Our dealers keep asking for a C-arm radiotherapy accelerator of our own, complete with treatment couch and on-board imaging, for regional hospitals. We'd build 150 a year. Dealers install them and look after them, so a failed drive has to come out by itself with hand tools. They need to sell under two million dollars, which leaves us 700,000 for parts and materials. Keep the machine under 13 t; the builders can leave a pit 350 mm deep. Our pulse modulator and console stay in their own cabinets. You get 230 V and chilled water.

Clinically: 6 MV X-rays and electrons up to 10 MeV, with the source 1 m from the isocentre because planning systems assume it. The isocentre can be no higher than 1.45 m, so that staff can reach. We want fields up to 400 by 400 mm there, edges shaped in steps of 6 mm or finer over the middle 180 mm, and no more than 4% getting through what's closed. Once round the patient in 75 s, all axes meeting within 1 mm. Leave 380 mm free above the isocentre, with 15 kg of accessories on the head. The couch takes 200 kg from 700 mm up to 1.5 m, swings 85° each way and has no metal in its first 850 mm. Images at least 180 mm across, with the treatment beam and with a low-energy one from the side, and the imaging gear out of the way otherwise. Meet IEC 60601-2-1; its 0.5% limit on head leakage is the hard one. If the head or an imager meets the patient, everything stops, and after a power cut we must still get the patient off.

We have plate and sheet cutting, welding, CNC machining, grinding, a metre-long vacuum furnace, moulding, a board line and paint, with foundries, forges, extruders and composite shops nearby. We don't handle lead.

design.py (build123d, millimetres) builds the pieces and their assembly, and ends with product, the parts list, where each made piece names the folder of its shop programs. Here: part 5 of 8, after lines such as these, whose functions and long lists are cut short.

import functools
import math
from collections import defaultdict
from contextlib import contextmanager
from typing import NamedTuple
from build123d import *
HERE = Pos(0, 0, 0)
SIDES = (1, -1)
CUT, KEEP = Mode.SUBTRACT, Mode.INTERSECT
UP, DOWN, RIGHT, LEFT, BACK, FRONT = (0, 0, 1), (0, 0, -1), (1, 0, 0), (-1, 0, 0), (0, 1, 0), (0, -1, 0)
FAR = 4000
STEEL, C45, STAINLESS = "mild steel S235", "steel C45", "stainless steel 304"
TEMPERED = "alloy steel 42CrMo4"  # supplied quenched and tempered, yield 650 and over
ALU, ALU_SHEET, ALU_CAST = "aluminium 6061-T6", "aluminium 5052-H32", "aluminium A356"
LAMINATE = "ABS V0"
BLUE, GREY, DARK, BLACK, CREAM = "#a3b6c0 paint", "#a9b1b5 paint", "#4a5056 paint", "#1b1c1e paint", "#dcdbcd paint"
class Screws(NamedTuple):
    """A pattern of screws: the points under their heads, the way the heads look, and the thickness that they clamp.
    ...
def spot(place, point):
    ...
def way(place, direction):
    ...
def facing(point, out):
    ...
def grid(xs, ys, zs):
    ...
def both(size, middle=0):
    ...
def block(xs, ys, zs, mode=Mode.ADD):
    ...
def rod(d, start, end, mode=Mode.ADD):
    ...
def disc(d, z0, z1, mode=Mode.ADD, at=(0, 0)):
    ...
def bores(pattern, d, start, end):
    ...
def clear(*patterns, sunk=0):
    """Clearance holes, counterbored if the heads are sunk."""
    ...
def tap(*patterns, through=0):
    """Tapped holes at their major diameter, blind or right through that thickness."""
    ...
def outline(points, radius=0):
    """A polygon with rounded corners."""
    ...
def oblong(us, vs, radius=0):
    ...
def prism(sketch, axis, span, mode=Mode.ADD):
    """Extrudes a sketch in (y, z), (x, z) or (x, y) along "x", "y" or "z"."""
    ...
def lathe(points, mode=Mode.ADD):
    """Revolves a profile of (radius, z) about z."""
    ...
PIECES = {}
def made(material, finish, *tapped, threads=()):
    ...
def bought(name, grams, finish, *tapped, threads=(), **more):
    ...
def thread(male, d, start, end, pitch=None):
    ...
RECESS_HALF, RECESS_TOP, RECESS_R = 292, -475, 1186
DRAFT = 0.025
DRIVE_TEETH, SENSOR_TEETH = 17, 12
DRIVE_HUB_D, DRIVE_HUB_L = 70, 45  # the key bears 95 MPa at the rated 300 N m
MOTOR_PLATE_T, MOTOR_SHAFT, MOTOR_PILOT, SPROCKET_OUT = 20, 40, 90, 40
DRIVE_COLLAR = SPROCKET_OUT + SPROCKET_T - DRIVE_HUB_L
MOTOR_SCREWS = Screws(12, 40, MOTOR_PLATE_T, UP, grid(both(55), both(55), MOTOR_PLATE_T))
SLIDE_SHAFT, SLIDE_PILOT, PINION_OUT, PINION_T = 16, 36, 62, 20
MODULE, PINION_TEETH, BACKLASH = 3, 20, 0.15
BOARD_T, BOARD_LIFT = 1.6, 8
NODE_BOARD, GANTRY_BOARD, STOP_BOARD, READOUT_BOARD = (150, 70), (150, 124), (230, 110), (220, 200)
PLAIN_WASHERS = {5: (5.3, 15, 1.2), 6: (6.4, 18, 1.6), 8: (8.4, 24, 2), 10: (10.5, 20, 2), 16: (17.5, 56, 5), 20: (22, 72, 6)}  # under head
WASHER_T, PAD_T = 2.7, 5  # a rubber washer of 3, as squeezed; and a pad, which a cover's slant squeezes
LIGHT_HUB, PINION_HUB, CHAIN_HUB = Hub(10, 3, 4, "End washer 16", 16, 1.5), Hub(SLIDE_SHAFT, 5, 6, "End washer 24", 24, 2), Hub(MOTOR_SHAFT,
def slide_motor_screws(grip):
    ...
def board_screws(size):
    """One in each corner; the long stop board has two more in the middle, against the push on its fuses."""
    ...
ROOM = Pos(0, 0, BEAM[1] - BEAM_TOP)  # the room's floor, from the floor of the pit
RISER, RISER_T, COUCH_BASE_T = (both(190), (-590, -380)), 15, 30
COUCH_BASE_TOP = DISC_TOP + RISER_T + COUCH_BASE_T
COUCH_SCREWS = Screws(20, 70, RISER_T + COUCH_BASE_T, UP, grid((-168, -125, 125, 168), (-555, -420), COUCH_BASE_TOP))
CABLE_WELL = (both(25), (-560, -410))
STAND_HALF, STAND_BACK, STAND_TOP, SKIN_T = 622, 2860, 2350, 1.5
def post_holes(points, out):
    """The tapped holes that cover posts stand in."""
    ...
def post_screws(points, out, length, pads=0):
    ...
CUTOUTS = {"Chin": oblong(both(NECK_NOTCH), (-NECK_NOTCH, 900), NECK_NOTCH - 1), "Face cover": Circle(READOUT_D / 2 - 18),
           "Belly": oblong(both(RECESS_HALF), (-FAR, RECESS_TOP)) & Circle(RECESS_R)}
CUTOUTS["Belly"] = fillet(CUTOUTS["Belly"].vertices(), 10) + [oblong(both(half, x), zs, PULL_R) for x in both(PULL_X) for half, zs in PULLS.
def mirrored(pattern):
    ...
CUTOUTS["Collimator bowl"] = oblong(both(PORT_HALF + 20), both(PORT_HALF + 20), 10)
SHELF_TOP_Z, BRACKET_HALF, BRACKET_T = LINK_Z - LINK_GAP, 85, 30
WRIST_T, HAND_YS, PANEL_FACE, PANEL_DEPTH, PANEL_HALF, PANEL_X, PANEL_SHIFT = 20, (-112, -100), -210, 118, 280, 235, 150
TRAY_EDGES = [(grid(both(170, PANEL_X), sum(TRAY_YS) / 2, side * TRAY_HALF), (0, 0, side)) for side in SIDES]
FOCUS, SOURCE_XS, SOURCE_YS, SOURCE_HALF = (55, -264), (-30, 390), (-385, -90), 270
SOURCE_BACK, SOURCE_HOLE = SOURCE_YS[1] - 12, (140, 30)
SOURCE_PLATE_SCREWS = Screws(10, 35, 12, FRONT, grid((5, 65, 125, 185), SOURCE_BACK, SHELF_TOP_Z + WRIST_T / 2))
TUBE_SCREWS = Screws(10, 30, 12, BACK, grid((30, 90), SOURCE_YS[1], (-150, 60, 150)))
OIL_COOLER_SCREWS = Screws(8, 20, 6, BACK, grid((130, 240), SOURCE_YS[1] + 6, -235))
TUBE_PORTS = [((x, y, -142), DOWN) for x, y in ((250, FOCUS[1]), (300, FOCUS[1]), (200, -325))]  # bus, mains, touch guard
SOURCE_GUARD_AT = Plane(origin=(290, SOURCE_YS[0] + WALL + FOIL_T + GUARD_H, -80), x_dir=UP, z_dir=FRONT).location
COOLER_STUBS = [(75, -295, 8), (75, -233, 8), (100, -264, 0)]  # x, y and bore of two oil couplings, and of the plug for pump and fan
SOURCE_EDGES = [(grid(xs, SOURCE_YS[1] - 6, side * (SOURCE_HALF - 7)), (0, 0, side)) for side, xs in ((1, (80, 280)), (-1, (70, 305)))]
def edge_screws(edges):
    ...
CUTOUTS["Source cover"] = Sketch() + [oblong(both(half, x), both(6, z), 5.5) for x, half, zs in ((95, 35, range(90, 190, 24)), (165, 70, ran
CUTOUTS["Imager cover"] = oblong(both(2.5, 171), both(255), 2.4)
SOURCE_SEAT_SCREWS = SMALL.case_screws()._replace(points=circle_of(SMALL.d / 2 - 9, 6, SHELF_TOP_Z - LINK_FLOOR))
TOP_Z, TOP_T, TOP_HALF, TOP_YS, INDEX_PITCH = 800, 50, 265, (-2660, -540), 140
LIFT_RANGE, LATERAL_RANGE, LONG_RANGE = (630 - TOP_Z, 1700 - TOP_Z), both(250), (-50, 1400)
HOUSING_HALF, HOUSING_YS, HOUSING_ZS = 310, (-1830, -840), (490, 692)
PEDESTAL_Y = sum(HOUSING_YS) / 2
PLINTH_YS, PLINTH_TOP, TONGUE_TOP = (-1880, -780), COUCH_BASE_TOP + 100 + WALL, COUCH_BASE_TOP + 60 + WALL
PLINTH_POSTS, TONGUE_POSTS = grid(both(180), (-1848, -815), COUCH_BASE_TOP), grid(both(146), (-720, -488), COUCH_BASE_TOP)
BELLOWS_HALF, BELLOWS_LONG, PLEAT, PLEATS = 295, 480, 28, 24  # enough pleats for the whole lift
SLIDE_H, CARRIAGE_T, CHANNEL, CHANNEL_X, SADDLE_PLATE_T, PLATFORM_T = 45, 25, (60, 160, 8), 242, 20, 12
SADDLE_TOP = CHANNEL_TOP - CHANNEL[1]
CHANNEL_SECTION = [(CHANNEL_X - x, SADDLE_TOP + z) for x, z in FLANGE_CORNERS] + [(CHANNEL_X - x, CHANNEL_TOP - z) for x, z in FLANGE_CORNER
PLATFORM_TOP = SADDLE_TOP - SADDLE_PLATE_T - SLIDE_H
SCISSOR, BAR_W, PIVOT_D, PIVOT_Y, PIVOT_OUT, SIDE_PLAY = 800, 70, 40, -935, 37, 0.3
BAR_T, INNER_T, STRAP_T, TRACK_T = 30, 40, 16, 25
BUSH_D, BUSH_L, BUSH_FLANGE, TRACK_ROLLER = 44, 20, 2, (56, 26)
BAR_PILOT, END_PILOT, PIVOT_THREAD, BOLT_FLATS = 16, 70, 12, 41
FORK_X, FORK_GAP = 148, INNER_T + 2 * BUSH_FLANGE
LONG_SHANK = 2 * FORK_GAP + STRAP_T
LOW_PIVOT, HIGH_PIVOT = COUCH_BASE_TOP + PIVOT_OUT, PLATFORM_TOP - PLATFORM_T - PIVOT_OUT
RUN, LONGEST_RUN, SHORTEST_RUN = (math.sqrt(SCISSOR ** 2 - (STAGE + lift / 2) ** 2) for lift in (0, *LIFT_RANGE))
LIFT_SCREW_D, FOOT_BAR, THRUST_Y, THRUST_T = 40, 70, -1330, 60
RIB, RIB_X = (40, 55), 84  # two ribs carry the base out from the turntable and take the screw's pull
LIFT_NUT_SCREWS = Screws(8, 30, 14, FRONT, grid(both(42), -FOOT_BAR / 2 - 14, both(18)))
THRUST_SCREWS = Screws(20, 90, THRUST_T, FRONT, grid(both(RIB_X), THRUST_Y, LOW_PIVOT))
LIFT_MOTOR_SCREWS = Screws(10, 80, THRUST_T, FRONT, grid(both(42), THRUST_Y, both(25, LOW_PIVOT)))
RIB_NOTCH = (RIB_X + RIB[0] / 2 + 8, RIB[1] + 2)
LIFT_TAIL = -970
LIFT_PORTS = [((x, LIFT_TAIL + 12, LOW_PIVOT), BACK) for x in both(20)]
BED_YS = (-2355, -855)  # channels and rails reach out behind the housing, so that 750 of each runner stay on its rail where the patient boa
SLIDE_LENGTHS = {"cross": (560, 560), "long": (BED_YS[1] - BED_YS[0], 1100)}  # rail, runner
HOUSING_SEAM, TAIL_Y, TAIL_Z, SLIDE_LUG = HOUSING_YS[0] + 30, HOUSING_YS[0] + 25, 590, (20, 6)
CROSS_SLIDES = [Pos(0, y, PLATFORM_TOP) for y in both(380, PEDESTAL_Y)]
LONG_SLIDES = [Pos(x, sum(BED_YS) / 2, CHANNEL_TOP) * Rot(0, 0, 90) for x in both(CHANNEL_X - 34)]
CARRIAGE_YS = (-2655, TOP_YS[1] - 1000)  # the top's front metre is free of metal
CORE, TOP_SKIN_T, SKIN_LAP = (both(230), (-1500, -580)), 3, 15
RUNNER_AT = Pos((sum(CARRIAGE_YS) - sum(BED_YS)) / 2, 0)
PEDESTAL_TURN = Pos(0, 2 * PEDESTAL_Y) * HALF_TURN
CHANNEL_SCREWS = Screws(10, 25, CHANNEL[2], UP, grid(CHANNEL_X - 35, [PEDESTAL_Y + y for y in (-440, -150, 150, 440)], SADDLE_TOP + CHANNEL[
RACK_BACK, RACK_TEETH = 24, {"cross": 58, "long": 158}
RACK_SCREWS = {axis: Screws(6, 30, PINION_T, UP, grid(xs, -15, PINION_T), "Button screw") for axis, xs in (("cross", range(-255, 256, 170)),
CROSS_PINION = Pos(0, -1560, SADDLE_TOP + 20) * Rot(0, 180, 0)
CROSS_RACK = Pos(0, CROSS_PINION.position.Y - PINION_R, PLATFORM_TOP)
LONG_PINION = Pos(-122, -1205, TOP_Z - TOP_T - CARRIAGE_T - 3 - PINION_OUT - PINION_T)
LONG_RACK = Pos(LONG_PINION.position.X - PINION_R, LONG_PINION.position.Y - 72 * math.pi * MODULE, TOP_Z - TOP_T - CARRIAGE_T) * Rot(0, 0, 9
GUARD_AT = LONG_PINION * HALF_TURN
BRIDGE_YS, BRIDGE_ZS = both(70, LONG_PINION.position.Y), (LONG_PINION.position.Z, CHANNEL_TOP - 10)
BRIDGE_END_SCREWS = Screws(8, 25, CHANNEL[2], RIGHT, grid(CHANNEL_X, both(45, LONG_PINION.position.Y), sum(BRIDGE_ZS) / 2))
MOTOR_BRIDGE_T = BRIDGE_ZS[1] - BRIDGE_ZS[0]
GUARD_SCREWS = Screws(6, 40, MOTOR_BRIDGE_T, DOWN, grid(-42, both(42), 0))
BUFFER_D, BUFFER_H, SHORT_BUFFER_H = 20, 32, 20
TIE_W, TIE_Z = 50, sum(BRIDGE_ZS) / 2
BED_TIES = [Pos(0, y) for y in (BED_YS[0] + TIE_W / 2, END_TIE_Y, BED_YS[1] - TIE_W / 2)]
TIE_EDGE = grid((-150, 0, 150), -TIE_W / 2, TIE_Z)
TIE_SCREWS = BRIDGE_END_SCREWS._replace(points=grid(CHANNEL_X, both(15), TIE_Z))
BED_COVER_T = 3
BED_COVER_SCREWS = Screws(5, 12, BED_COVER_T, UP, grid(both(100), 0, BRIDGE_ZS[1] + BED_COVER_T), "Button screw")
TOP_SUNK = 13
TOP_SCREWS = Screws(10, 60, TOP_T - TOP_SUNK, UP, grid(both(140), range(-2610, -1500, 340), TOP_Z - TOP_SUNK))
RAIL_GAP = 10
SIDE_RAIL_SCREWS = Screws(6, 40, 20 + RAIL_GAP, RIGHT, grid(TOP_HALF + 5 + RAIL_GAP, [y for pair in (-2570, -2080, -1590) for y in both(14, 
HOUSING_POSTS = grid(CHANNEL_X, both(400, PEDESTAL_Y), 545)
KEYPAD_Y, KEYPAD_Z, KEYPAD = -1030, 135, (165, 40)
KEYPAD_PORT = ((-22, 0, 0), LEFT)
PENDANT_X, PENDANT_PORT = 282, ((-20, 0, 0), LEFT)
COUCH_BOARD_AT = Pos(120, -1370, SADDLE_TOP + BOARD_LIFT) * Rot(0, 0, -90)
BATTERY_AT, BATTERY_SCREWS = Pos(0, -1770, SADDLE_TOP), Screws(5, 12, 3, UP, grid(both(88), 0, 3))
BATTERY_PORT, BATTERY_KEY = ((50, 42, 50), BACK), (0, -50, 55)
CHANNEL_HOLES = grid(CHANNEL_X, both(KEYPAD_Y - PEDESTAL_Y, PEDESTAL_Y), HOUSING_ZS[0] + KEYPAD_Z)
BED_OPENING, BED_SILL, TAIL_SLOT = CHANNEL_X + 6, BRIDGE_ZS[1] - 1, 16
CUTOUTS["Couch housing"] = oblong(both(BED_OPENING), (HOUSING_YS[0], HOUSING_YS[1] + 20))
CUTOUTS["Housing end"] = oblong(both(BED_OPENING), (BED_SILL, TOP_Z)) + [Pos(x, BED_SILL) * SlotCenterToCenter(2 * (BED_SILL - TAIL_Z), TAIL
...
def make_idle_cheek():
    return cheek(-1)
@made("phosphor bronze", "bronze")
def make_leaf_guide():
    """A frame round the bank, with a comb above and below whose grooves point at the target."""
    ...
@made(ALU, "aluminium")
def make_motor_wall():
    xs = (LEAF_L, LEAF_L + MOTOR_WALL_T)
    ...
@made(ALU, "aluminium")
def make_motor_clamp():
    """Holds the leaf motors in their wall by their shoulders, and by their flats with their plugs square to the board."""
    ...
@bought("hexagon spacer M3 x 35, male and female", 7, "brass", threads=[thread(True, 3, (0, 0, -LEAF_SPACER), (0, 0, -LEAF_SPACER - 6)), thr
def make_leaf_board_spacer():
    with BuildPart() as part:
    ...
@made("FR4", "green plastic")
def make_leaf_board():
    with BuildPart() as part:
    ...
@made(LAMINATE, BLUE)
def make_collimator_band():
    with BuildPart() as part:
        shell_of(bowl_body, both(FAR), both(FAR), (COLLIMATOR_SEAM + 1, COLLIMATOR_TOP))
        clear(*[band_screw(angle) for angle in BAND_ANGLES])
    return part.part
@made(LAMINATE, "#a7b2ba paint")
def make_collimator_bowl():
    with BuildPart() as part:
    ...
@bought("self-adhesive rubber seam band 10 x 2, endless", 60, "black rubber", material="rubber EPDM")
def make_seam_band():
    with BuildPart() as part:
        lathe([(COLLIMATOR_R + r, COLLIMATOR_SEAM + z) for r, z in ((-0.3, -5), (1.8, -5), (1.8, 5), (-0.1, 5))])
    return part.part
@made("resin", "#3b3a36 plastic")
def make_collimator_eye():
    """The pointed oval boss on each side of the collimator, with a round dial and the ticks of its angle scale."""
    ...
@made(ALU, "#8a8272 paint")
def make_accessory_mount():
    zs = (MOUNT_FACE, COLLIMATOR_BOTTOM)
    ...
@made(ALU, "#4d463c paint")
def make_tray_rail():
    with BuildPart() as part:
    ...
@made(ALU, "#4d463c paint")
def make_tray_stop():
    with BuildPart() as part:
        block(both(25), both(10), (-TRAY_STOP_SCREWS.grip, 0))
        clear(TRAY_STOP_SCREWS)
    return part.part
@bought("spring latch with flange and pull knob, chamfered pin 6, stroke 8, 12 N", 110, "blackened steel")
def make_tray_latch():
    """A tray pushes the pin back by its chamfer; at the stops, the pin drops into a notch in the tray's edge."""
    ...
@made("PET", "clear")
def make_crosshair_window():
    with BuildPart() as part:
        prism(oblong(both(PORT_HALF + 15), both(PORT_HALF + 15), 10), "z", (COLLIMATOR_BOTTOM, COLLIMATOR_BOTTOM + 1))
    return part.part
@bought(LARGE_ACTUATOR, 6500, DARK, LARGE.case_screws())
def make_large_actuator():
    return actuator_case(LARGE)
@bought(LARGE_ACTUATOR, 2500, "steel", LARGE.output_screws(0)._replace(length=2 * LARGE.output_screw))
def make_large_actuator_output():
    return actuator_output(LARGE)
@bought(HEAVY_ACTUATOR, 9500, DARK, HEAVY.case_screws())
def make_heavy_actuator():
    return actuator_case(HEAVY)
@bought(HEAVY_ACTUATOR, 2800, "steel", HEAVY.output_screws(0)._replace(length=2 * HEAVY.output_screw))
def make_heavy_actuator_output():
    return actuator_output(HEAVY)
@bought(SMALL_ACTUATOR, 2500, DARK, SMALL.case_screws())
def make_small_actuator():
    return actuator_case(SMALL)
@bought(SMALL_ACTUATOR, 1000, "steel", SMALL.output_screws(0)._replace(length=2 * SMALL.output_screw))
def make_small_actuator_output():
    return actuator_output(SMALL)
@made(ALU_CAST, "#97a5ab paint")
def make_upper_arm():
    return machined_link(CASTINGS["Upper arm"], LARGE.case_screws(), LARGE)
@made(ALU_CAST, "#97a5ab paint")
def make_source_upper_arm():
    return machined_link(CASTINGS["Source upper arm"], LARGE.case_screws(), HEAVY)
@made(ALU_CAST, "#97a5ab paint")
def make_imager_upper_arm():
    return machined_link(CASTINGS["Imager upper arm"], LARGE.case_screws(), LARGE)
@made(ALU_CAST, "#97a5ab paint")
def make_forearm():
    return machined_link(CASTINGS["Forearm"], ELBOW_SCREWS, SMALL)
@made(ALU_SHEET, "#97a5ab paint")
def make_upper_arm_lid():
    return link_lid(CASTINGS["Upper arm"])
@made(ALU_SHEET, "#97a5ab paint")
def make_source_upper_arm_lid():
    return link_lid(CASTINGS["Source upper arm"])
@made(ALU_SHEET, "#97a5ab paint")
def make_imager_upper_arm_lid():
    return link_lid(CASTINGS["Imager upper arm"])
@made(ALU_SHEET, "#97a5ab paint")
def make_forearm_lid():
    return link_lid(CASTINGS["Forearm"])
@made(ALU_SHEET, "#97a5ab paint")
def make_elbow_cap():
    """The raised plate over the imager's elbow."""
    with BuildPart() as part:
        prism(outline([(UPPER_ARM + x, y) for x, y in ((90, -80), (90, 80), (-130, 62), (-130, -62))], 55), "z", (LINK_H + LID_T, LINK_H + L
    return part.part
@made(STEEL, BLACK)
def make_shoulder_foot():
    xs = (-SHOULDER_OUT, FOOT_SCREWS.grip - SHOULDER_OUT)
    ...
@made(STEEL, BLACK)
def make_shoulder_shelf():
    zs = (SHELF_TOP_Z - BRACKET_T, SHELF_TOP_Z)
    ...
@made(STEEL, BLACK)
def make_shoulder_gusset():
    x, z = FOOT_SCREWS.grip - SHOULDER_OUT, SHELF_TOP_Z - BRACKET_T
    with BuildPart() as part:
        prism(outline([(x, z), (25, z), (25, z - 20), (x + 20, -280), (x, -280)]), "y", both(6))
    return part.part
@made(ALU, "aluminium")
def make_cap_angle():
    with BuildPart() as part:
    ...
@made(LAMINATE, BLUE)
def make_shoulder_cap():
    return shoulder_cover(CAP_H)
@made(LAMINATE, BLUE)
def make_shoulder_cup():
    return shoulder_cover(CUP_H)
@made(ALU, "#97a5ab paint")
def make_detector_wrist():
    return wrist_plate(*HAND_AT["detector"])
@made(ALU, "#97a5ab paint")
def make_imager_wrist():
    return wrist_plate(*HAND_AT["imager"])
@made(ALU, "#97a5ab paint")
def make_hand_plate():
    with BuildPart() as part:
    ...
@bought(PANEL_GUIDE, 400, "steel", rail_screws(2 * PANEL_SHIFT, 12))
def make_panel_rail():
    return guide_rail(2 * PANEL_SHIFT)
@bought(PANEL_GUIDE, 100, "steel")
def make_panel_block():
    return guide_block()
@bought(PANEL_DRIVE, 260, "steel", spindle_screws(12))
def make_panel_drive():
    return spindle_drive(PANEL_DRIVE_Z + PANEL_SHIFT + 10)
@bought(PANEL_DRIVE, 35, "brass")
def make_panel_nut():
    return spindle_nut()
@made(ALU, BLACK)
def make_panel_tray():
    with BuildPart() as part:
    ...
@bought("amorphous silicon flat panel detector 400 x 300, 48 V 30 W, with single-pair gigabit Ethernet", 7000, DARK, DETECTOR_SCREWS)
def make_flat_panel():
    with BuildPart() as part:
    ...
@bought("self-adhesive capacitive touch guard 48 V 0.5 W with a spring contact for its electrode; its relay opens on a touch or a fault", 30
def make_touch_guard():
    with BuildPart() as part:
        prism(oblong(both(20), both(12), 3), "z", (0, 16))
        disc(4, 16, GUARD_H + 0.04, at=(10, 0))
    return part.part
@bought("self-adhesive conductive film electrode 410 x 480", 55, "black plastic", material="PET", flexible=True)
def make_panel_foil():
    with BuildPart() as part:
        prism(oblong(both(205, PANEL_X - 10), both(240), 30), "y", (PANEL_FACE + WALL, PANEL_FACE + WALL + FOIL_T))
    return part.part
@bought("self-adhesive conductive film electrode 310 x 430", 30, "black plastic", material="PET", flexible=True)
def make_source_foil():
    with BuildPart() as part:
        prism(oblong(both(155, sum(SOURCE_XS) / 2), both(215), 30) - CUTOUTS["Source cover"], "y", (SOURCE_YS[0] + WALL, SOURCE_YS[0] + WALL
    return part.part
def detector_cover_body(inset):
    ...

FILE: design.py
def imager_cover_body(inset):
    """One end follows the shelf of the counterweight cover, the other its sweep."""
    axis, sections = -630, []
    for z in (-20, PANEL_DEPTH - inset):
        lean = inset + DRAFT * z
        shape = oblong((-150 + 0.78 * z + inset * math.hypot(1, 0.78), FAR), both(PANEL_HALF - lean)) & Pos(axis, 0) * Face(Wire.make_circle(RECESS_R - 8 - lean))
        sections.append(Plane.XY.offset(z) * shape.face().fillet_2d(20 - lean, shape.face().vertices()))
    with BuildPart() as body:
        loft(sections, ruled=True)
        fillet(body.edges().group_by(Axis.Z)[-1], 12 - inset)
    return Plane.XZ.offset(-PANEL_FACE - PANEL_DEPTH) * body.part


def panel_cover(body, *slits):
    with BuildPart() as part:
        shell_of(body, both(FAR), (-FAR, PANEL_FACE + PANEL_DEPTH), both(FAR))
        for slit in slits:
            prism(slit, "y", both(10, PANEL_FACE), CUT)
        clear(*edge_screws(TRAY_EDGES))
    return part.part


@made(LAMINATE, "#b9babd paint")
def make_detector_cover():
    return panel_cover(detector_cover_body)


@made(LAMINATE, "#9aaeb8 paint")
def make_imager_cover():
    return panel_cover(imager_cover_body, CUTOUTS["Imager cover"])


@made(ALU, "#97a5ab paint")
def make_source_plate():
    with BuildPart() as part:
        prism(outline([(-60, SOURCE_YS[1]), (205, SOURCE_YS[1]), (205, -55), (55, 60), (-60, 60)], 4), "z", (SHELF_TOP_Z, SHELF_TOP_Z + WRIST_T))
        disc(40, SHELF_TOP_Z, 0, CUT)
        tap(SOURCE_SEAT_SCREWS, through=WRIST_T)
        tap(SOURCE_PLATE_SCREWS)
    return part.part


@made(ALU, "#97a5ab paint")
def make_source_back():
    ys = (SOURCE_BACK, SOURCE_YS[1])
    with BuildPart() as part:
        prism(oblong((SOURCE_XS[0] + 7, SOURCE_XS[1] - 7), both(SOURCE_HALF - 7), 58), "y", ys)
        rod(40, *grid(SOURCE_HOLE[0], ys, SOURCE_HOLE[1]), CUT)
        clear(SOURCE_PLATE_SCREWS, TUBE_SCREWS)
        tap(*edge_screws(SOURCE_EDGES))
        tap(OIL_COOLER_SCREWS, through=12)
    return part.part


@bought("X-ray monoblock 125 kV 15 kW: rotating-anode tube and capacitor-buffered generator 230 V 1 kW in one housing, with motorised blades 48 V 20 W and exposure interlock", 38000, CREAM, TUBE_SCREWS)
def make_xray_tube():
    with BuildPart() as part:
        disc(140, -225, 225, at=FOCUS)
        block((15, 105), (FOCUS[1], SOURCE_BACK), (40, 170))
        block((15, 105), (FOCUS[1], SOURCE_BACK), (-170, -130))
        rod(90, (*FOCUS, 0), (170, FOCUS[1], 0))
        prism(oblong(both(90, FOCUS[1]), both(130), 15), "x", (170, 340))
        block((330, 340), both(50, FOCUS[1]), both(70), CUT)
        rod(50, SOURCE_GUARD_AT.position, spot(SOURCE_GUARD_AT, (0, 0, -10)))
        socket(*TUBE_PORTS)
        for x, y, bore in COOLER_STUBS:
            disc(16.1, -225, -200, CUT, (x, y))
        tap(TUBE_SCREWS)
    return part.part


@bought("oil to air heat exchanger with pump and fan, plugs into the monoblock by two dry-break couplings and a plug", 4500, "#858a8c paint")
def make_oil_cooler():
    with BuildPart() as part:
        prism(oblong((30, 290), (-330, SOURCE_YS[1] + 6), 30), "z", (-352, -SOURCE_HALF - 12))
        fillet(part.edges().group_by(Axis.Z)[0], 25)
        for x in range(70, 251, 20):
            block(both(4, x), (-330, -322), (-352, -SOURCE_HALF - 24), CUT)
        block((110, 260), (SOURCE_YS[1], SOURCE_YS[1] + 6), (-300, -220))
        for x, y, bore in COOLER_STUBS:
            disc(16, -SOURCE_HALF - 12, -205, at=(x, y))
            if bore:
                disc(bore, -SOURCE_HALF - 30, -205, CUT, (x, y))
        clear(OIL_COOLER_SCREWS)
    return part.part


def source_cover_body(inset):
    return Plane.XZ.offset(-SOURCE_YS[1]) * tub(SOURCE_XS, both(SOURCE_HALF), SOURCE_YS[1] - SOURCE_YS[0], 65, 40, inset)


@made(LAMINATE, "#a4abb1 paint")
def make_source_cover():
    with BuildPart() as part:
        shell_of(source_cover_body, both(FAR), (-FAR, SOURCE_YS[1] - 0.5), both(FAR))
        prism(CUTOUTS["Source cover"], "y", both(10, SOURCE_YS[0]), CUT)
        for x, y, bore in COOLER_STUBS:
            disc(19, *both(20, -SOURCE_HALF), CUT, (x, y))
        clear(*edge_screws(SOURCE_EDGES))
    return part.part


@made("PC", "#5c5a4c plastic")
def make_source_window():
    with BuildPart() as part:
        prism(oblong(both(75), both(205), 60), "x", (0, 2))
    return part.part


# ---------------------------------------------------------------- couch

@made(STEEL, CREAM, post_holes(PLINTH_POSTS + TONGUE_POSTS, UP))
def make_couch_base():
    zs, side = (COUCH_BASE_TOP - COUCH_BASE_T, COUCH_BASE_TOP), [(305, PLINTH_YS[0]), (305, PLINTH_YS[1]), (210, PLINTH_YS[1]), (210, -365)]
    with BuildPart() as part:
        prism(outline(side + [(-x, y) for x, y in side[::-1]], 25), "z", zs)
        for xs, ys in (CABLE_WELL, (both(62), (THRUST_Y + THRUST_T - 8, -900)), (both(62), (-1800, THRUST_Y - 20))):
            prism(oblong(xs, ys, 6), "z", zs, CUT)
        clear(COUCH_SCREWS)
        tap(post_holes(PLINTH_POSTS + TONGUE_POSTS, UP), through=COUCH_BASE_T)
    return part.part


@made(STEEL, CREAM)
def make_couch_rib():
    with BuildPart() as part:
        block(both(RIB[0] / 2), (THRUST_Y + THRUST_T, -400), (COUCH_BASE_TOP, COUCH_BASE_TOP + RIB[1]))
        tap(THRUST_SCREWS.at(Pos(RIB_X, 0)))
    return part.part


@made("structural steel S355", BLACK)
def make_scissor_track():
    """The ends of its slot stop the lift."""
    with BuildPart() as part:
        block(both(TRACK_T / 2), (-round(LONGEST_RUN) - 46, 46 - round(SHORTEST_RUN)), (-PIVOT_OUT, 50))
        with BuildSketch(Plane.YZ):
            SlotCenterPoint((-(LONGEST_RUN + SHORTEST_RUN) / 2, 0), (-SHORTEST_RUN, 0), TRACK_ROLLER[0])
        extrude(amount=TRACK_T, both=True, mode=CUT)
    return part.part


@made("structural steel S355", BLACK)
def make_pivot_lug():
    with BuildPart() as part:
        prism(outline([(45, -PIVOT_OUT), (45, 15), (25, 35), (-25, 35), (-90, -25), (-90, -PIVOT_OUT)]), "x", both(INNER_T / 2))
        rod(BUSH_D, *grid(both(INNER_T), 0, 0), CUT)
    return part.part


@bought("flanged bush ISO 3547, steel-backed PTFE, 40 x 44 x 20", 50, "bronze")
def make_pivot_bush():
    r, end = BUSH_D / 2 + 0.02, BUSH_FLANGE - BUSH_L
    with BuildPart() as part:
        lathe([(PIVOT_D / 2, end), (r - 0.5, end), (r, end + 1), (r, 0), (26.5, 0), (26.5, BUSH_FLANGE), (PIVOT_D / 2, BUSH_FLANGE)])
    return part.part


@made(TEMPERED, "blackened steel")
def make_track_roller():
    r, width = TRACK_ROLLER[0] / 2 - 0.05, TRACK_ROLLER[1]
    with BuildPart() as part:
        lathe([(BUSH_D / 2, 0), (r, 0), (r, width), (BUSH_D / 2, width)])
    return part.part


def bolt_seats(pilot, *seats):
    """Each seat is its mouth and the way it looks."""
    return [Screws(PIVOT_THREAD, pilot + 14, pilot, out, [mouth]) for mouth, out in seats]


def cut_seats(seats):
    for seat in seats:
        bores(seat, PIVOT_D, 0, seat.grip)
        tap(seat)


def scissor_bar(thickness, bore=0):
    with BuildPart() as part:
        with BuildSketch(Plane.YZ):
            SlotCenterToCenter(SCISSOR, BAR_W)
            if bore:
                with GridLocations(SCISSOR / 2, 0, 3, 1):
                    Circle(bore / 2, mode=CUT)
        extrude(amount=thickness / 2, both=True)
    return part.part


BAR_PIVOTS = (-SCISSOR / 2, 0, SCISSOR / 2)
BAR_SEATS = bolt_seats(BAR_PILOT, *[((BAR_T / 2, y, 0), RIGHT) for y in BAR_PIVOTS])


@made(TEMPERED, BLACK, *BAR_SEATS)
def make_outer_scissor_bar():
    with BuildPart() as part:
        add(scissor_bar(BAR_T))
        cut_seats(BAR_SEATS)
    return part.part


@made(TEMPERED, BLACK)
def make_inner_scissor_bar():
    return scissor_bar(INNER_T, BUSH_D)


@made(TEMPERED, BLACK)
def make_scissor_strap():
    return scissor_bar(STRAP_T, PIVOT_D)


@made(STEEL, BLACK)
def make_scissor_tie():
    with BuildPart() as part:
        block(both(FORK_X - BAR_T), both(40), both(10))
    return part.part


def shoulder_bolt(stack, pilot):
    """Its origin lies in the face that it is screwed into."""
    r, m, shank, head = PIVOT_D / 2 - 0.02, PIVOT_THREAD / 2, stack + SIDE_PLAY, 24
    with BuildPart() as part:
        lathe([(0, -pilot - 14), (m - 1, -pilot - 14), (m, -pilot - 13), (m, -pilot - 2), (m - 1.3, -pilot - 2), (m - 1.3, -pilot), (r - 0.5, -pilot), (r, 0.5 - pilot),
               (r, shank), (head, shank), (head, shank + 7), (head - 1, shank + 8), (0, shank + 8)])
        spanner_flats(BOLT_FLATS, shank + 8)
    return part.part


@made(TEMPERED, "blackened steel", threads=[thread(True, PIVOT_THREAD, (0, 0, -BAR_PILOT - 2), (0, 0, -BAR_PILOT - 14))])
def make_short_shoulder_bolt():
    return shoulder_bolt(FORK_GAP + STRAP_T, BAR_PILOT)


@made(TEMPERED, "blackened steel", threads=[thread(True, PIVOT_THREAD, (0, 0, -END_PILOT - 2), (0, 0, -END_PILOT - 14))])
def make_long_shoulder_bolt():
    return shoulder_bolt(LONG_SHANK, END_PILOT)


@made(TEMPERED, "blackened steel", threads=[thread(True, PIVOT_THREAD, (0, 0, -BAR_PILOT - 2), (0, 0, -BAR_PILOT - 14))])
def make_roller_bolt():
    return shoulder_bolt(LONG_SHANK, BAR_PILOT)


def pivot_spacer(length):
    with BuildPart() as part:
        lathe([(PIVOT_D / 2 + 0.05, 0), (24, 0), (24, length), (PIVOT_D / 2 + 0.05, length)])
    return part.part


@made("phosphor bronze", "bronze")
def make_scissor_spacer():
    return pivot_spacer(STRAP_T)


@made(C45, "blackened steel")
def make_fork_spacer():
    return pivot_spacer(FORK_GAP)


END_SEATS = bolt_seats(END_PILOT, *[((side * FORK_X, 0, 0), (side, 0, 0)) for side in SIDES])


@made(TEMPERED, "blackened steel", *END_SEATS)
def make_foot_bar():
    with BuildPart() as part:
        prism(outline([(x * side, z) for side, step in ((1, 1), (-1, -1)) for x, z in [(45, -48), (60, -28), (FORK_X, -28), (FORK_X, 28), (60, 28), (45, 48)][::step]]), "y", both(FOOT_BAR / 2))
        rod(64, (0, -FOOT_BAR, 0), (0, FOOT_BAR, 0), CUT)
        tap(LIFT_NUT_SCREWS)
        cut_seats(END_SEATS)
    return part.part


@made(C45, "blackened steel", *END_SEATS)
def make_head_bar():
    with BuildPart() as part:
        rod(55, (-FORK_X, 0, 0), (FORK_X, 0, 0))
        cut_seats(END_SEATS)
    return part.part


@made("structural steel S355", BLACK)
def make_thrust_block():
    with BuildPart() as part:
        block(both(RIB_X + 24), (THRUST_Y, THRUST_Y + THRUST_T), (COUCH_BASE_TOP, COUCH_BASE_TOP + 75))
        rod(LIFT_SCREW_D + 4, (0, THRUST_Y, LOW_PIVOT), (0, THRUST_Y + THRUST_T, LOW_PIVOT), CUT)
        clear(THRUST_SCREWS, LIFT_MOTOR_SCREWS)
    return part.part


LIFT_DRIVE = "high-load ball screw jack 40 x 10, 160 kN, with safety nut, thrust bearing and planetary servo gearmotor 48 V 1000 W, 100:1, with brake, two encoders and drive with safe torque-off"


@bought(LIFT_DRIVE, 13000, DARK, LIFT_MOTOR_SCREWS)
def make_lift_motor():
    face = THRUST_Y + THRUST_T
    with BuildPart() as part:
        prism(oblong(both(55), both(48, LOW_PIVOT), 10), "y", (face, face + 150))
        prism(oblong(both(40), both(40, LOW_PIVOT), 8), "y", (face, LIFT_TAIL))
        socket(*LIFT_PORTS)
        rod(LIFT_SCREW_D + 0.1, (0, face, LOW_PIVOT), (0, face + 60, LOW_PIVOT), CUT)
        tap(LIFT_MOTOR_SCREWS)
    return part.part


@bought(LIFT_DRIVE, 5400, "steel")
def make_lift_screw():
    with BuildPart() as part:
        rod(LIFT_SCREW_D, (0, -1785, LOW_PIVOT), (0, THRUST_Y + THRUST_T + 59.9, LOW_PIVOT))
    return part.part


@bought(LIFT_DRIVE, 1700, "steel")
def make_lift_nut():
    with BuildPart() as part:
        prism(oblong(both(52), both(35), 15), "y", (-FOOT_BAR / 2 - 14, -FOOT_BAR / 2))
        rod(63, (0, -FOOT_BAR / 2, 0), (0, 60, 0))
        rod(LIFT_SCREW_D + 0.1, (0, -100, 0), (0, 100, 0), CUT)
        clear(LIFT_NUT_SCREWS)
    return part.part


def buffer_holes(points, out):
    return Screws(10, 12, 0, out, points)


# The platform's one pin stands where the housing's skirt never comes, and the saddle's two pass 25 over the platform
CROSS_DOG = (0, -1660, PLATFORM_TOP)
CROSS_BUFFERS = grid(both(LATERAL_RANGE[1] + BUFFER_D)[::-1], CROSS_DOG[1], PLATFORM_TOP + SLIDE_H)
PIN_STUD = [thread(True, 10, (0, 0, -2), (0, 0, -12))]


def stop_pin(height):
    r = BUFFER_D / 2
    with BuildPart() as part:
        lathe([(0, -12), (4, -12), (5, -11), (5, -2), (3.9, -2), (3.9, 0), (r, 0), (r, height - 1), (r - 1, height), (0, height)])
        rod(6.5, (0, -BUFFER_D, 8), (0, BUFFER_D, 8), CUT)  # for a tommy bar: the pin stays round where it strikes, however it ends up turned
    return part.part


@made(TEMPERED, "blackened steel", threads=PIN_STUD)
def make_stop_pin():
    return stop_pin(BUFFER_H)


@made(TEMPERED, "blackened steel", threads=PIN_STUD)
def make_short_stop_pin():
    return stop_pin(SHORT_BUFFER_H)


@made(STEEL, BLACK, buffer_holes([CROSS_DOG], UP))
def make_lift_platform():
    zs = (PLATFORM_TOP - PLATFORM_T, PLATFORM_TOP)
    with BuildPart() as part:
        prism(oblong(both(BELLOWS_HALF), both(BELLOWS_LONG, PEDESTAL_Y), 8), "z", zs)
        prism(oblong((85, 145), (-1320, -1220), 25), "z", zs, CUT)
        clear(slide_screws(SLIDE_LENGTHS["cross"][0], PLATFORM_T).at(*CROSS_SLIDES))
        tap(RACK_SCREWS["cross"].at(CROSS_RACK), buffer_holes([CROSS_DOG], UP), through=PLATFORM_T)
    return part.part


SLIDE_SECTION = [(20, 0), (20, 20), (16, 24), (20, 28), (20, 31)]


def slide_section(play=0):
    return outline([(x + play, z + play * (z > 30)) for x, z in SLIDE_SECTION] + [(-x - play, z + play * (z > 30)) for x, z in SLIDE_SECTION[::-1]])


def slide_threads(length, runner=False):
    return slide_screws(length, 0, runner)._replace(length=11 if runner else 13)


def slide_rail(length):
    with BuildPart() as part:
        prism(slide_section(), "x", both(length / 2))
        tap(slide_threads(length))
    return part.part


def slide_runner(length):
    with BuildPart() as part:
        block(both(length / 2), both(28), (19, SLIDE_H))
        prism(slide_section(0.05), "x", both(length), CUT)
        tap(slide_threads(length, True))
    return part.part


CROSS_SLIDE, LONG_SLIDE = "heavy telescopic ball slide 45 high, stroke 500, with wipers", "heavy telescopic ball slide 45 high, stroke 1450, with wipers and inside end stops"


@bought(CROSS_SLIDE, 5000, "steel", slide_threads(SLIDE_LENGTHS["cross"][0]))
def make_cross_rail():
    return slide_rail(SLIDE_LENGTHS["cross"][0])


@bought(CROSS_SLIDE, 4200, "steel", slide_threads(SLIDE_LENGTHS["cross"][1], True))
def make_cross_runner():
    return slide_runner(SLIDE_LENGTHS["cross"][1])


@bought(LONG_SLIDE, 13500, "steel", slide_threads(SLIDE_LENGTHS["long"][0]))
def make_long_rail():
    """The ends of its groove stop the runner's lug, where no finger reaches."""
    with BuildPart() as part:
        add(slide_rail(SLIDE_LENGTHS["long"][0]))
        block(both((LONG_RANGE[1] - LONG_RANGE[0] + SLIDE_LUG[0]) / 2), both(SLIDE_LUG[1] / 2), both(SLIDE_LUG[1], SLIDE_SECTION[-1][1]), CUT)
    return part.part

@bought(LONG_SLIDE, 11500, "steel", slide_threads(SLIDE_LENGTHS["long"][1], True))
def make_long_runner():
    with BuildPart() as part:
        add(slide_runner(SLIDE_LENGTHS["long"][1]))
        block(both(SLIDE_LUG[0] / 2, -RUNNER_AT.position.X - sum(LONG_RANGE) / 2), both(SLIDE_LUG[1] / 2 - 0.3), both(SLIDE_LUG[1] - 0.3, SLIDE_SECTION[-1][1]))
    return part.part


def rack(axis):
    """Its pitch line is the x axis, with a tooth at the origin that points to +y."""
    teeth, pitch, slope = RACK_TEETH[axis], math.pi * MODULE, math.tan(math.radians(20))
    flank = lambda y: pitch / 4 - BACKLASH / 2 - y * slope
    gaps = [point for k in range(-teeth // 2, teeth // 2) for point in ((k * pitch + flank(MODULE), MODULE), (k * pitch + flank(-1.25 * MODULE), -1.25 * MODULE),
                                                                        ((k + 1) * pitch - flank(-1.25 * MODULE), -1.25 * MODULE), ((k + 1) * pitch - flank(MODULE), MODULE))]
    end = round(teeth * pitch / 2) + 1
    with BuildPart() as part:
        prism(outline([(-end, -RACK_BACK), (-end, MODULE), *gaps, (end, MODULE), (end, -RACK_BACK)]), "z", (0, PINION_T))
        clear(RACK_SCREWS[axis])
    return part.part


@made(C45, "blackened steel")
def make_cross_rack():
    return rack("cross")


@made("phenolic laminate", "#17171a plastic")
def make_long_rack():
    """Its front end travels beside the beam, so it isn't of metal."""
    return rack("long")


@made("phenolic laminate", "#17171a plastic")
def make_rack_keel():
    """Carries the rack where the carriage ends."""
    x, y, z = LONG_RACK.position
    with BuildPart() as part:
        block((x - RACK_BACK, x - RACK_BACK + 20), (CARRIAGE_YS[1] + 5, CARRIAGE_YS[1] + 400), (z, z + CARRIAGE_T))
    return part.part


CROSS_MOTOR_SCREWS = slide_motor_screws(CROSS_PINION.position.Z - SADDLE_TOP + SADDLE_PLATE_T)
LONG_MOTOR_SCREWS = slide_motor_screws(MOTOR_BRIDGE_T)


@made(ALU, "aluminium")
def make_motor_spacer():
    with BuildPart() as part:
        prism(oblong(both(34), both(34), 5), "z", (0, CROSS_PINION.position.Z - SADDLE_TOP))
        disc(SLIDE_PILOT, 0, 50, CUT)
        clear(CROSS_MOTOR_SCREWS)
    return part.part


@made(ALU, BLACK, buffer_holes(CROSS_BUFFERS, DOWN))
def make_couch_saddle():
    zs = (SADDLE_TOP - SADDLE_PLATE_T, SADDLE_TOP)
    with BuildPart() as part:
        prism(oblong(both(CHANNEL_X + 45), both(475, PEDESTAL_Y), 15), "z", zs)
        disc(SLIDE_PILOT, *zs, CUT, (0, CROSS_PINION.position.Y))
        prism(oblong((85, 170), (-1225, -1175), 20), "z", zs, CUT)
        clear(CROSS_MOTOR_SCREWS.at(CROSS_PINION), slide_screws(SLIDE_LENGTHS["cross"][1], SADDLE_PLATE_T, True).at(*CROSS_SLIDES))
        tap(CHANNEL_SCREWS.at(HERE, PEDESTAL_TURN), through=SADDLE_PLATE_T)
        tap(board_screws(NODE_BOARD).at(COUCH_BOARD_AT), BATTERY_SCREWS.at(BATTERY_AT), buffer_holes(CROSS_BUFFERS, DOWN))
    return part.part


@made(ALU, CREAM, post_holes(HOUSING_POSTS, RIGHT)._replace(length=5))
def make_couch_channel():
    wall = CHANNEL[2]
    with BuildPart() as part:
        prism(outline(CHANNEL_SECTION), "y", BED_YS)
        prism(oblong((-FAR, TAIL_Y), (0, TAIL_Z), 10.5), "x", both(FAR), CUT)
        clear(CHANNEL_SCREWS, slide_screws(SLIDE_LENGTHS["long"][0], wall).at(LONG_SLIDES[1]), BRIDGE_END_SCREWS, TIE_SCREWS.at(*BED_TIES))
        tap(post_holes(HOUSING_POSTS, RIGHT), through=wall)
        for x, y, z in CHANNEL_HOLES:
            rod(25, (x - wall, y, z), (x, y, z), CUT)
    return part.part


@made(ALU, CREAM, mirrored(post_holes(HOUSING_POSTS, RIGHT))._replace(length=5))
def make_left_couch_channel():
    with BuildPart() as part:
        mirror(make_couch_channel(), Plane.YZ)
    return part.part


@made(ALU, "aluminium")
def make_motor_bridge():
    with BuildPart() as part:
        block(both(CHANNEL_X - CHANNEL[2]), BRIDGE_YS, BRIDGE_ZS)
        disc(SLIDE_PILOT, *BRIDGE_ZS, CUT, tuple(LONG_PINION.position)[:2])
        clear(LONG_MOTOR_SCREWS.at(LONG_PINION), GUARD_SCREWS.at(GUARD_AT))
        tap(BRIDGE_END_SCREWS, mirrored(BRIDGE_END_SCREWS))
    return part.part


@made(ALU, CREAM)
def make_bed_tie():
    with BuildPart() as part:
        block(both(CHANNEL_X - CHANNEL[2]), both(TIE_W / 2), BRIDGE_ZS)
        tap(TIE_SCREWS, mirrored(TIE_SCREWS), BED_COVER_SCREWS, *edge_screws([(TIE_EDGE, FRONT)]))
    return part.part


@made(ALU_SHEET, CREAM)
def make_bed_cover():
    """Shuts the housing between the rails. Rack and carriage pass 25 and more over it"""
    zs, (x, y, z) = (BRIDGE_ZS[1], BRIDGE_ZS[1] + BED_COVER_T), LONG_PINION.position
    with BuildPart() as part:
        block(both(CHANNEL_X - CHANNEL[0] - 2.5), BED_YS, zs)
        prism(oblong((x - 35, x + 53), both(53, y), 9), "z", zs, CUT)
        clear(BED_COVER_SCREWS.at(*BED_TIES))
    return part.part


@made(ALU, "aluminium")
def make_pinion_guard():
    """Keeps fingers from the long drive's pinion; the rack closes its open side"""
    zs = (MOTOR_BRIDGE_T, PINION_OUT + PINION_T - 2)
    with BuildPart() as part:
        prism(oblong((-52, 23), both(52), 8), "z", zs)
        disc(76, *zs, CUT)
        tap(GUARD_SCREWS)
    return part.part


@made(ALU, CREAM)
def make_couch_carriage():
    zs = (TOP_Z - TOP_T - CARRIAGE_T, TOP_Z - TOP_T)
    with BuildPart() as part:
        prism(oblong(both(TOP_HALF - 15), CARRIAGE_YS, 10), "z", zs)
        tap(TOP_SCREWS, through=CARRIAGE_T)
        clear(slide_screws(SLIDE_LENGTHS["long"][1], CARRIAGE_T - 9, True).at(*[at * RUNNER_AT for at in LONG_SLIDES]), sunk=9)
        tap(RACK_SCREWS["long"].at(LONG_RACK), SIDE_RAIL_SCREWS, mirrored(SIDE_RAIL_SCREWS))
    return part.part


RAIL_Y = sum(p[1] for p in SIDE_RAIL_SCREWS.points) / len(SIDE_RAIL_SCREWS.points)


@made(ALU, CREAM)
def make_carriage_apron():
    with BuildPart() as part:
        prism(oblong(both(570, RAIL_Y), (HOUSING_ZS[1] + 4, TOP_Z - TOP_T), 6), "x", (TOP_HALF - 15, TOP_HALF - 5))
        clear(SIDE_RAIL_SCREWS)
    return part.part


@made(STAINLESS, "stainless steel")
def make_accessory_rail():
    """A medical equipment rail, 25 x 10 to ISO 19054."""
    with BuildPart() as part:
        block(both(5, TOP_HALF + RAIL_GAP), both(555, RAIL_Y), (TOP_Z - TOP_T - CARRIAGE_T, TOP_Z - TOP_T))
        clear(SIDE_RAIL_SCREWS)
    return part.part


@bought("stainless spacer 6.6 x 14 x 10", 9, "stainless steel")
def make_rail_spacer():
    with BuildPart() as part:
        lathe([(3.3, 0), (7, 0), (7, RAIL_GAP), (3.3, RAIL_GAP)])
    return part.part


def core_outline(more=0):
    return oblong(*[(a - more, b + more) for a, b in CORE], 15 + more)


@made("phenolic laminate", "#17171a plastic")
def make_top_skin():
    with BuildPart() as part:
        prism(core_outline(SKIN_LAP - 0.5), "z", (0, TOP_SKIN_T))
    return part.part


@bought("rigid PMI foam board 44, 52 kg/m3, cut to size", 970, "white plastic")
def make_top_core():
    with BuildPart() as part:
        prism(core_outline(-0.2), "z", (TOP_Z - TOP_T + TOP_SKIN_T, TOP_Z - TOP_SKIN_T))
    return part.part


@made("phenolic laminate", "#17171a plastic")
def make_couch_top():
    """Where the beam passes it is only a frame round two skins and a foam core, which together equal 10 of water."""
    zs = (TOP_Z - TOP_T, TOP_Z)
    with BuildPart() as part:
        prism(oblong(both(TOP_HALF), TOP_YS, 30), "z", zs)
        with Locations(*grid(both(TOP_HALF + 4), range(TOP_YS[0] + 80, TOP_YS[1] - 60, INDEX_PITCH), TOP_Z)):
            Cylinder(13, 16, mode=CUT)
        for xs in ((-235, -165), both(115), (165, 235)):
            for ys in ((-2630, -2150), (-2110, -1630)):
                prism(oblong(xs, ys, 15), "z", (zs[0], zs[1] - 12), CUT)
        prism(core_outline(), "z", zs, CUT)
        for z in zs:
            prism(core_outline(SKIN_LAP), "z", both(TOP_SKIN_T, z), CUT)
        clear(TOP_SCREWS)
        bores(TOP_SCREWS, PLAIN_WASHERS[10][1] + 2, -TOP_SUNK, 0)
    return part.part


def housing_body(inset):
    return Pos(0, 0, HOUSING_ZS[0]) * tub(both(HOUSING_HALF), HOUSING_YS, HOUSING_ZS[1] - HOUSING_ZS[0], 26, 16, inset)


@made(LAMINATE, CREAM)
def make_couch_housing():
    with BuildPart() as part:
        shell_of(housing_body, both(FAR), (HOUSING_SEAM, FAR), (HOUSING_ZS[0], FAR))
        prism(CUTOUTS["Couch housing"], "z", (BED_SILL, FAR), CUT)
        for turn in (HERE, PEDESTAL_TURN):
            clear(post_screws(HOUSING_POSTS, RIGHT, 60, WASHER_T).at(turn))
        for at in [housing_wall(side, KEYPAD_Y, KEYPAD_Z) for side in SIDES]:
            rod(20, spot(at, (-10, 0, 0)), spot(at, (5, 0, 0)), CUT)
    return part.part


END_EDGES = [([spot(BED_TIES[1], p) for p in TIE_EDGE], FRONT)]


@made(LAMINATE, CREAM)
def make_housing_end():
    with BuildPart() as part:
        shell_of(housing_body, both(FAR), (-FAR, HOUSING_SEAM - 1), (HOUSING_ZS[0], FAR))
        prism(CUTOUTS["Housing end"], "y", HOUSING_YS, CUT)
        clear(*edge_screws(END_EDGES))
        for at in map(pendant_place, both(PENDANT_X)):
            rod(20, spot(at, (-10, 0, 0)), spot(at, (5, 0, 0)), CUT)
        rod(20, spot(BATTERY_AT, BATTERY_KEY), spot(BATTERY_AT * Pos(0, -20), BATTERY_KEY), CUT)  # for the rescue key
    return part.part


@made(ALU_SHEET, CREAM)
def make_housing_flap():
    """The panel under the bumper strip, with a finger notch and a port at each end."""
    length, zs = FLAP
    with BuildPart() as part:
        prism(oblong(both(length / 2), zs, 3), "x", (0, SKIN_T))
        prism(oblong(both(FLAP_GRIP[0] / 2 + 0.5), both(FLAP_GRIP[1] + 0.5, zs[1]), 3), "x", (0, SKIN_T), CUT)
        for d, y, z in [(20, y - PEDESTAL_Y, z - HOUSING_ZS[0]) for x, y, z in HOUSING_POSTS]:
            prism(oblong(both(d / 2, y), (z - d / 2, FAR), d / 2 - 0.5), "x", (0, SKIN_T), CUT)
        for y in both(FLAP_PORT[0]):
            rod(18, *grid((0, SKIN_T), y, FLAP_PORT[1]), CUT)
    return part.part


@made("rubber EPDM", "#2a2826 rubber")
def make_flap_grip():
    with BuildPart() as part:
        prism(oblong(both(FLAP_GRIP[0] / 2), (FLAP[1][1] - FLAP_GRIP[1], FLAP[1][1]), 3), "x", (0, 3))
    return part.part


@bought("stainless strap loop on a self-adhesive plate 28 x 50", 25, "#6f6a62 paint")
def make_strap_loop():
    with BuildPart() as part:
        prism(oblong(both(14), both(25), 4), "x", (0, 2))
        prism(oblong((0, 9), both(17), 3) - oblong((2, 6), both(13)), "y", both(7))
    return part.part


def plinth_body(inset):
    return Pos(0, 0, COUCH_BASE_TOP + 1) * tub(both(305), PLINTH_YS, PLINTH_TOP - COUCH_BASE_TOP - 1, 25, 14, inset)


@made(LAMINATE, CREAM)
def make_couch_plinth():
    with BuildPart() as part:
        shell_of(plinth_body, both(FAR), both(FAR), (COUCH_BASE_TOP + 1, FAR))
        prism(CUTOUTS["Couch plinth"], "z", both(10, PLINTH_TOP), CUT)
        block(both(RIB_NOTCH[0]), both(15, PLINTH_YS[1]), (0, COUCH_BASE_TOP + 1 + RIB_NOTCH[1]), CUT)
        clear(post_screws(PLINTH_POSTS, UP, 100))
    return part.part


def tongue_body(inset):
    return Pos(0, 0, COUCH_BASE_TOP + 1) * tub(both(210), (PLINTH_YS[1] - 50, -365), TONGUE_TOP - COUCH_BASE_TOP - 1, 25, 18, inset)


@made(LAMINATE, CREAM)
def make_couch_tongue():
    with BuildPart() as part:
        shell_of(tongue_body, both(FAR), (PLINTH_YS[1] + 1, FAR), (COUCH_BASE_TOP + 1, FAR))
        clear(post_screws(TONGUE_POSTS, UP, 60))
    return part.part


@bought("pleated lift table bellows 590 x 960, stroke 1070", 4000, "#cfd0b9 rubber", material="fabric")
def make_bellows():
    height = PLATFORM_TOP - PLATFORM_T - PLINTH_TOP
    with BuildPart() as part:
        for wall, mode in ((0, Mode.ADD), (4, CUT)):
            insets = [wall + PLEAT * (k % 2) for k in range(2 * PLEATS + 1)]
            loft([Plane.XY.offset(PLINTH_TOP + height * k / (2 * PLEATS)) * oblong(both(BELLOWS_HALF - inset), both(BELLOWS_LONG - inset, PEDESTAL_Y)) for k, inset in enumerate(insets)], ruled=True, mode=mode)
    return part.part


@bought("membrane control panel 48 V 1 W with lit keys, CAN and a red stop switch on two contacts of its own", 300, "#1b1c1e plastic")
def make_couch_keypad():
    with BuildPart() as part:
        prism(oblong(both(KEYPAD[0]), both(KEYPAD[1]), 6), "x", (0, 5))
        for x, y, z in grid(0, range(-100, 101, 40), both(18)):
            block((5, 9), both(12, y), both(8, z))
        for y in both(140):
            rod(26, (5, y, 8), (18, y, 8))
        rod(16, KEYPAD_PORT[0], (0, 0, 0))
    return part.part


@made("rubber EPDM", "#2a2826 rubber")
def make_bumper_strip():
    with BuildPart() as part:
        prism(oblong(both(455), both(11), 10), "x", (0, 3))
    return part.part


@bought("hand pendant 48 V 1 W with enable bars on two contacts of their own, in its wall holster", 700, "#3a3a3c plastic")
def make_pendant():
    with BuildPart() as part:
        prism(oblong(both(36), (-150, 55), 14), "x", (0, 50))
        for x, y, z in grid(0, both(14), range(-110, 40, 28)):
            block((50, 53), both(9, y), both(8, z))
        rod(16, PENDANT_PORT[0], (0, 0, 0))
    return part.part


@bought("backup battery 48 V 2 Ah 10 A with charger and hold-to-run key switch", 1100, DARK)
def make_rescue_battery():
    """While its key is held it feeds the couch's three drives and keypads alone, to bring the patient out after a stop or a power cut."""
    with BuildPart() as part:
        block(both(100), both(30), (0, BATTERY_SCREWS.grip))
        prism(oblong(both(75), both(30), 5), "z", (0, 100))
        rod(19, (0, 0, BATTERY_KEY[2]), BATTERY_KEY)
        block(both(1), both(8, BATTERY_KEY[1]), both(4, BATTERY_KEY[2]), CUT)
        socket(BATTERY_PORT)
        clear(BATTERY_SCREWS)
    return part.part


@made("FR4", "green plastic")
def make_couch_board():
    return bare_board(NODE_BOARD)


@bought("carbon head and shoulder positioning board", 4500, "#2a2a30 plastic", prop=True)
def make_positioning_board():
    side = [(255, -1540), (255, -760), (150, -700), (150, -400)]
    with BuildPart() as part:
        prism(outline(side + [(-x, y) for x, y in side[::-1]], 25), "z", (TOP_Z, TOP_Z + 20))
        with Locations(*grid(both(225), range(-1490, -780, 70), TOP_Z)):
            Cylinder(6, 50, mode=CUT)
        for x, y, z in grid(both(190), (-1165, -815), TOP_Z + 20):  # the mask's turn clamps
            disc(22, z, z + 6, at=(x, y))
            prism(oblong(both(12, x), both(40, y), 8), "z", (z + 6, z + 14))
    return part.part


@bought("perforated indexing plate for the leg cushion", 900, "#2a2a2c plastic", prop=True)
def make_index_plate():
    with BuildPart() as part:
        prism(oblong(both(185), both(55), 8), "z", (0, 25))
        with Locations(*grid([side * x for side in SIDES for x in range(85, 170, 27)], (-32, 0, 32), 0)):
            Cylinder(7, 60, mode=CUT)
    return part.part


def cushion(xs, ys, height, hollow):
    with BuildPart() as part:
        block(xs, ys, (0, height))
        rod(hollow, (0, ys[0], height + hollow / 4), (0, ys[1], height + hollow / 4), CUT)
        fillet(part.edges().filter_by(Axis.Z), 20)
    return part.part


@bought("foam headrest", 150, "#c8242b plastic", prop=True)
def make_headrest():
    return cushion(both(75), both(110), 62, 120)


@bought("foam leg cushion", 300, "#1c43b5 plastic", prop=True)
def make_leg_cushion():
    return cushion(both(95), both(110), 80, 140)


# ---------------------------------------------------------------- wiring

def tie_mount(size):
    with BuildPart() as part:
        block(both(size / 2), both(size / 2), (0, 2))
        block(both(4.5), both(4), (0, MOUNT_H))
        block(both(2.5), both(4), (2, MOUNT_H - 1.2), CUT)
    return part.part


@bought("self-adhesive cable tie mount 19 x 19", 1, "white plastic", material="PA6")
def make_small_tie_mount():
    return tie_mount(19)


@bought("self-adhesive cable tie mount 38 x 38", 4, "white plastic", material="PA6")
def make_large_tie_mount():
    return tie_mount(38)


# ---------------------------------------------------------------- assembly: bookkeeping

PLACES, BODIES, STEPS = defaultdict(list), defaultdict(list, base=[]), [[]]
JOINS, JOINTS, DRIVES, COUPLES, LOOPS, STOPS, SLINGS, FRAMES = [], [], [], [], [], [], [], {}


def in_room(place, point):
    return spot(ROOM * place, point)


def copy(piece, body, place):
    PLACES[piece].append(ROOM * place)
    name = f"{piece}-{len(PLACES[piece])}"
    BODIES[body].append(name)
    FRAMES[name] = place
    return name

class Link(NamedTuple):
    """Fits pieces to one body; places and ways are given from the link's datum."""
    body: str
    datum: Location = HERE

    def moved(self, place, body=None):
        return Link(body or self.body, self.datum * place)

    def step(self, names, come, travel, via=()):
        if isinstance(come, str):
            how = {"in_place": come}
        elif via:
            how = {"path": [way(self.datum, move) for move in (tuple(Vector(come) * travel), *via)]}
        else:
            how = {"from": way(self.datum, come), "travel": travel}
        STEPS[-1].append({"put": names, **how})

    def put(self, piece, come=UP, travel=100, at=HERE, via=(), **joins):
        name = copy(piece, self.body, self.datum * at)
        self.step([name], come, travel, via)
        JOINS.extend([name, other, how] for how, others in joins.items() for other in ([others] if isinstance(others, str) else others))
        return name

    def several(self, piece, places, come, travel, via=()):
        names = [copy(piece, self.body, self.datum * at) for at in places]
        self.step(names, come, travel, via)
        return names

    def unit(self, fixed, moving, body, come, travel, at=HERE, offset=HERE):
        names = [copy(fixed, self.body, self.datum * at), copy(moving, body, self.datum * at * offset)]
        self.step(names, come, travel)
        return names

    def fasten(self, *patterns, via=()):
        for s in patterns:
            piece = f"{s.kind} M{s.size}x{s.length:g}"
            PIECES[piece] = {"bought": f"{'ISO4762' if s.kind == 'Screw' else 'ISO7380'} M{s.size}x{s.length:g}", **({"finish": "stainless steel"} if s.kind != "Screw" and s.size < 8 else {})}
            self.several(piece, [facing(p, s.out) for p in s.points], s.out, s.length + 2, via)

    def fasten_flange(self, screws, *via):
        """The screws of a waveguide flange come in from both sides of the guide."""
        for side in SIDES:
            self.fasten(screws._replace(points=[p for p in screws.points if (p[0] + 1) * side > 0]), via=[(side * 48, 0, 0), *via])

    def fasten_round_neck(self, screws):
        """The screws of a flange on a short neck come in from the side."""
        for one in screws.singly():
            x, y, _ = one.points[0]
            self.fasten(one, via=[tuple(Vector(x, y).normalized() * 200)])

    def fasten_on_washers(self, *patterns):
        for s in patterns:
            self.several(f"Washer {s.size}", [facing(p, s.out) for p in s.points], s.out, 20)
            self.fasten(s.at(Pos(Vector(s.out) * PLAIN_WASHERS[s.size][2])))

    def sleeves(self, piece, screws, depth=0):
        """Slips a sleeve into the hole of each screw, that far under its head."""
        self.several(piece, [facing(screws.along(p, depth), screws.out) for p in screws.points], screws.out, 125)

    @contextmanager
    def group(self, name, come, travel, via=()):
        STEPS.append([])
        yield
        steps = STEPS.pop()
        STEPS[-1].append({"group": name, "steps": steps})
        self.step(["@" + name], come, travel, via)

    def joint(self, name, kind, at, axis, span=None, moves=None, **more):
        JOINTS.append({"name": name, "type": kind, "on": self.body, "moves": moves or name, "at": in_room(self.datum, at), "axis": way(self.datum, axis), **({"range": span} if span else {}), **more})

    def board(self, piece, size, at):
        on, screws = self.moved(at), board_screws(size)
        on.several("Board spacer", [Pos(x, y, -BOARD_LIFT) for x, y, z in screws.points], UP, 20)
        on.put(piece, UP, 30)
        on.fasten(screws)


def drive(joint, by, rated, peak, speed, brake=True):
    DRIVES.append({"joint": joint, "by": by, "rated": rated, "peak": peak, "speed": speed, "brake": brake})


def end_stops(joint, span, *pairs):
    STOPS.extend({"joint": joint, "at": at, "between": pair} for at, pair in zip(span, pairs * 2))


def fit_wheel(link, piece, hub, length, travel=30):
    """The link's datum is the shaft's collar."""
    wheel = link.put(piece, UP, travel)
    link.put(hub.washer, UP, travel, Pos(0, 0, length))
    link.fasten(hub.end_screw(length))
    return wheel


def chain_drive(link, joint, wheel, teeth, chain, distance, speed, turn=HERE):
    """Fits the gearmotor and its sprocket; the link's datum is the large wheel's."""
    on, shaft = link.moved(Pos(0, -distance, -SPROCKET_OUT) * Rot(0, 0, 180)), joint + " motor"
    motor = on.unit("Chain motor", "Chain motor shaft", shaft, DOWN, 70, turn, turn)
    on.fasten(MOTOR_SCREWS)
    small = fit_wheel(on.moved(Pos(0, 0, DRIVE_COLLAR), shaft), "Drive sprocket", CHAIN_HUB, DRIVE_HUB_L, 60)
    on.joint(shaft, "hinge", (0, 0, 0), UP)
    COUPLES.append({"follows": shaft, "drive": joint, "between": [small, wheel], "belt": chain})
    drive(joint, motor, round(300 * teeth / DRIVE_TEETH, -2), round(600 * teeth / DRIVE_TEETH, -2), speed)
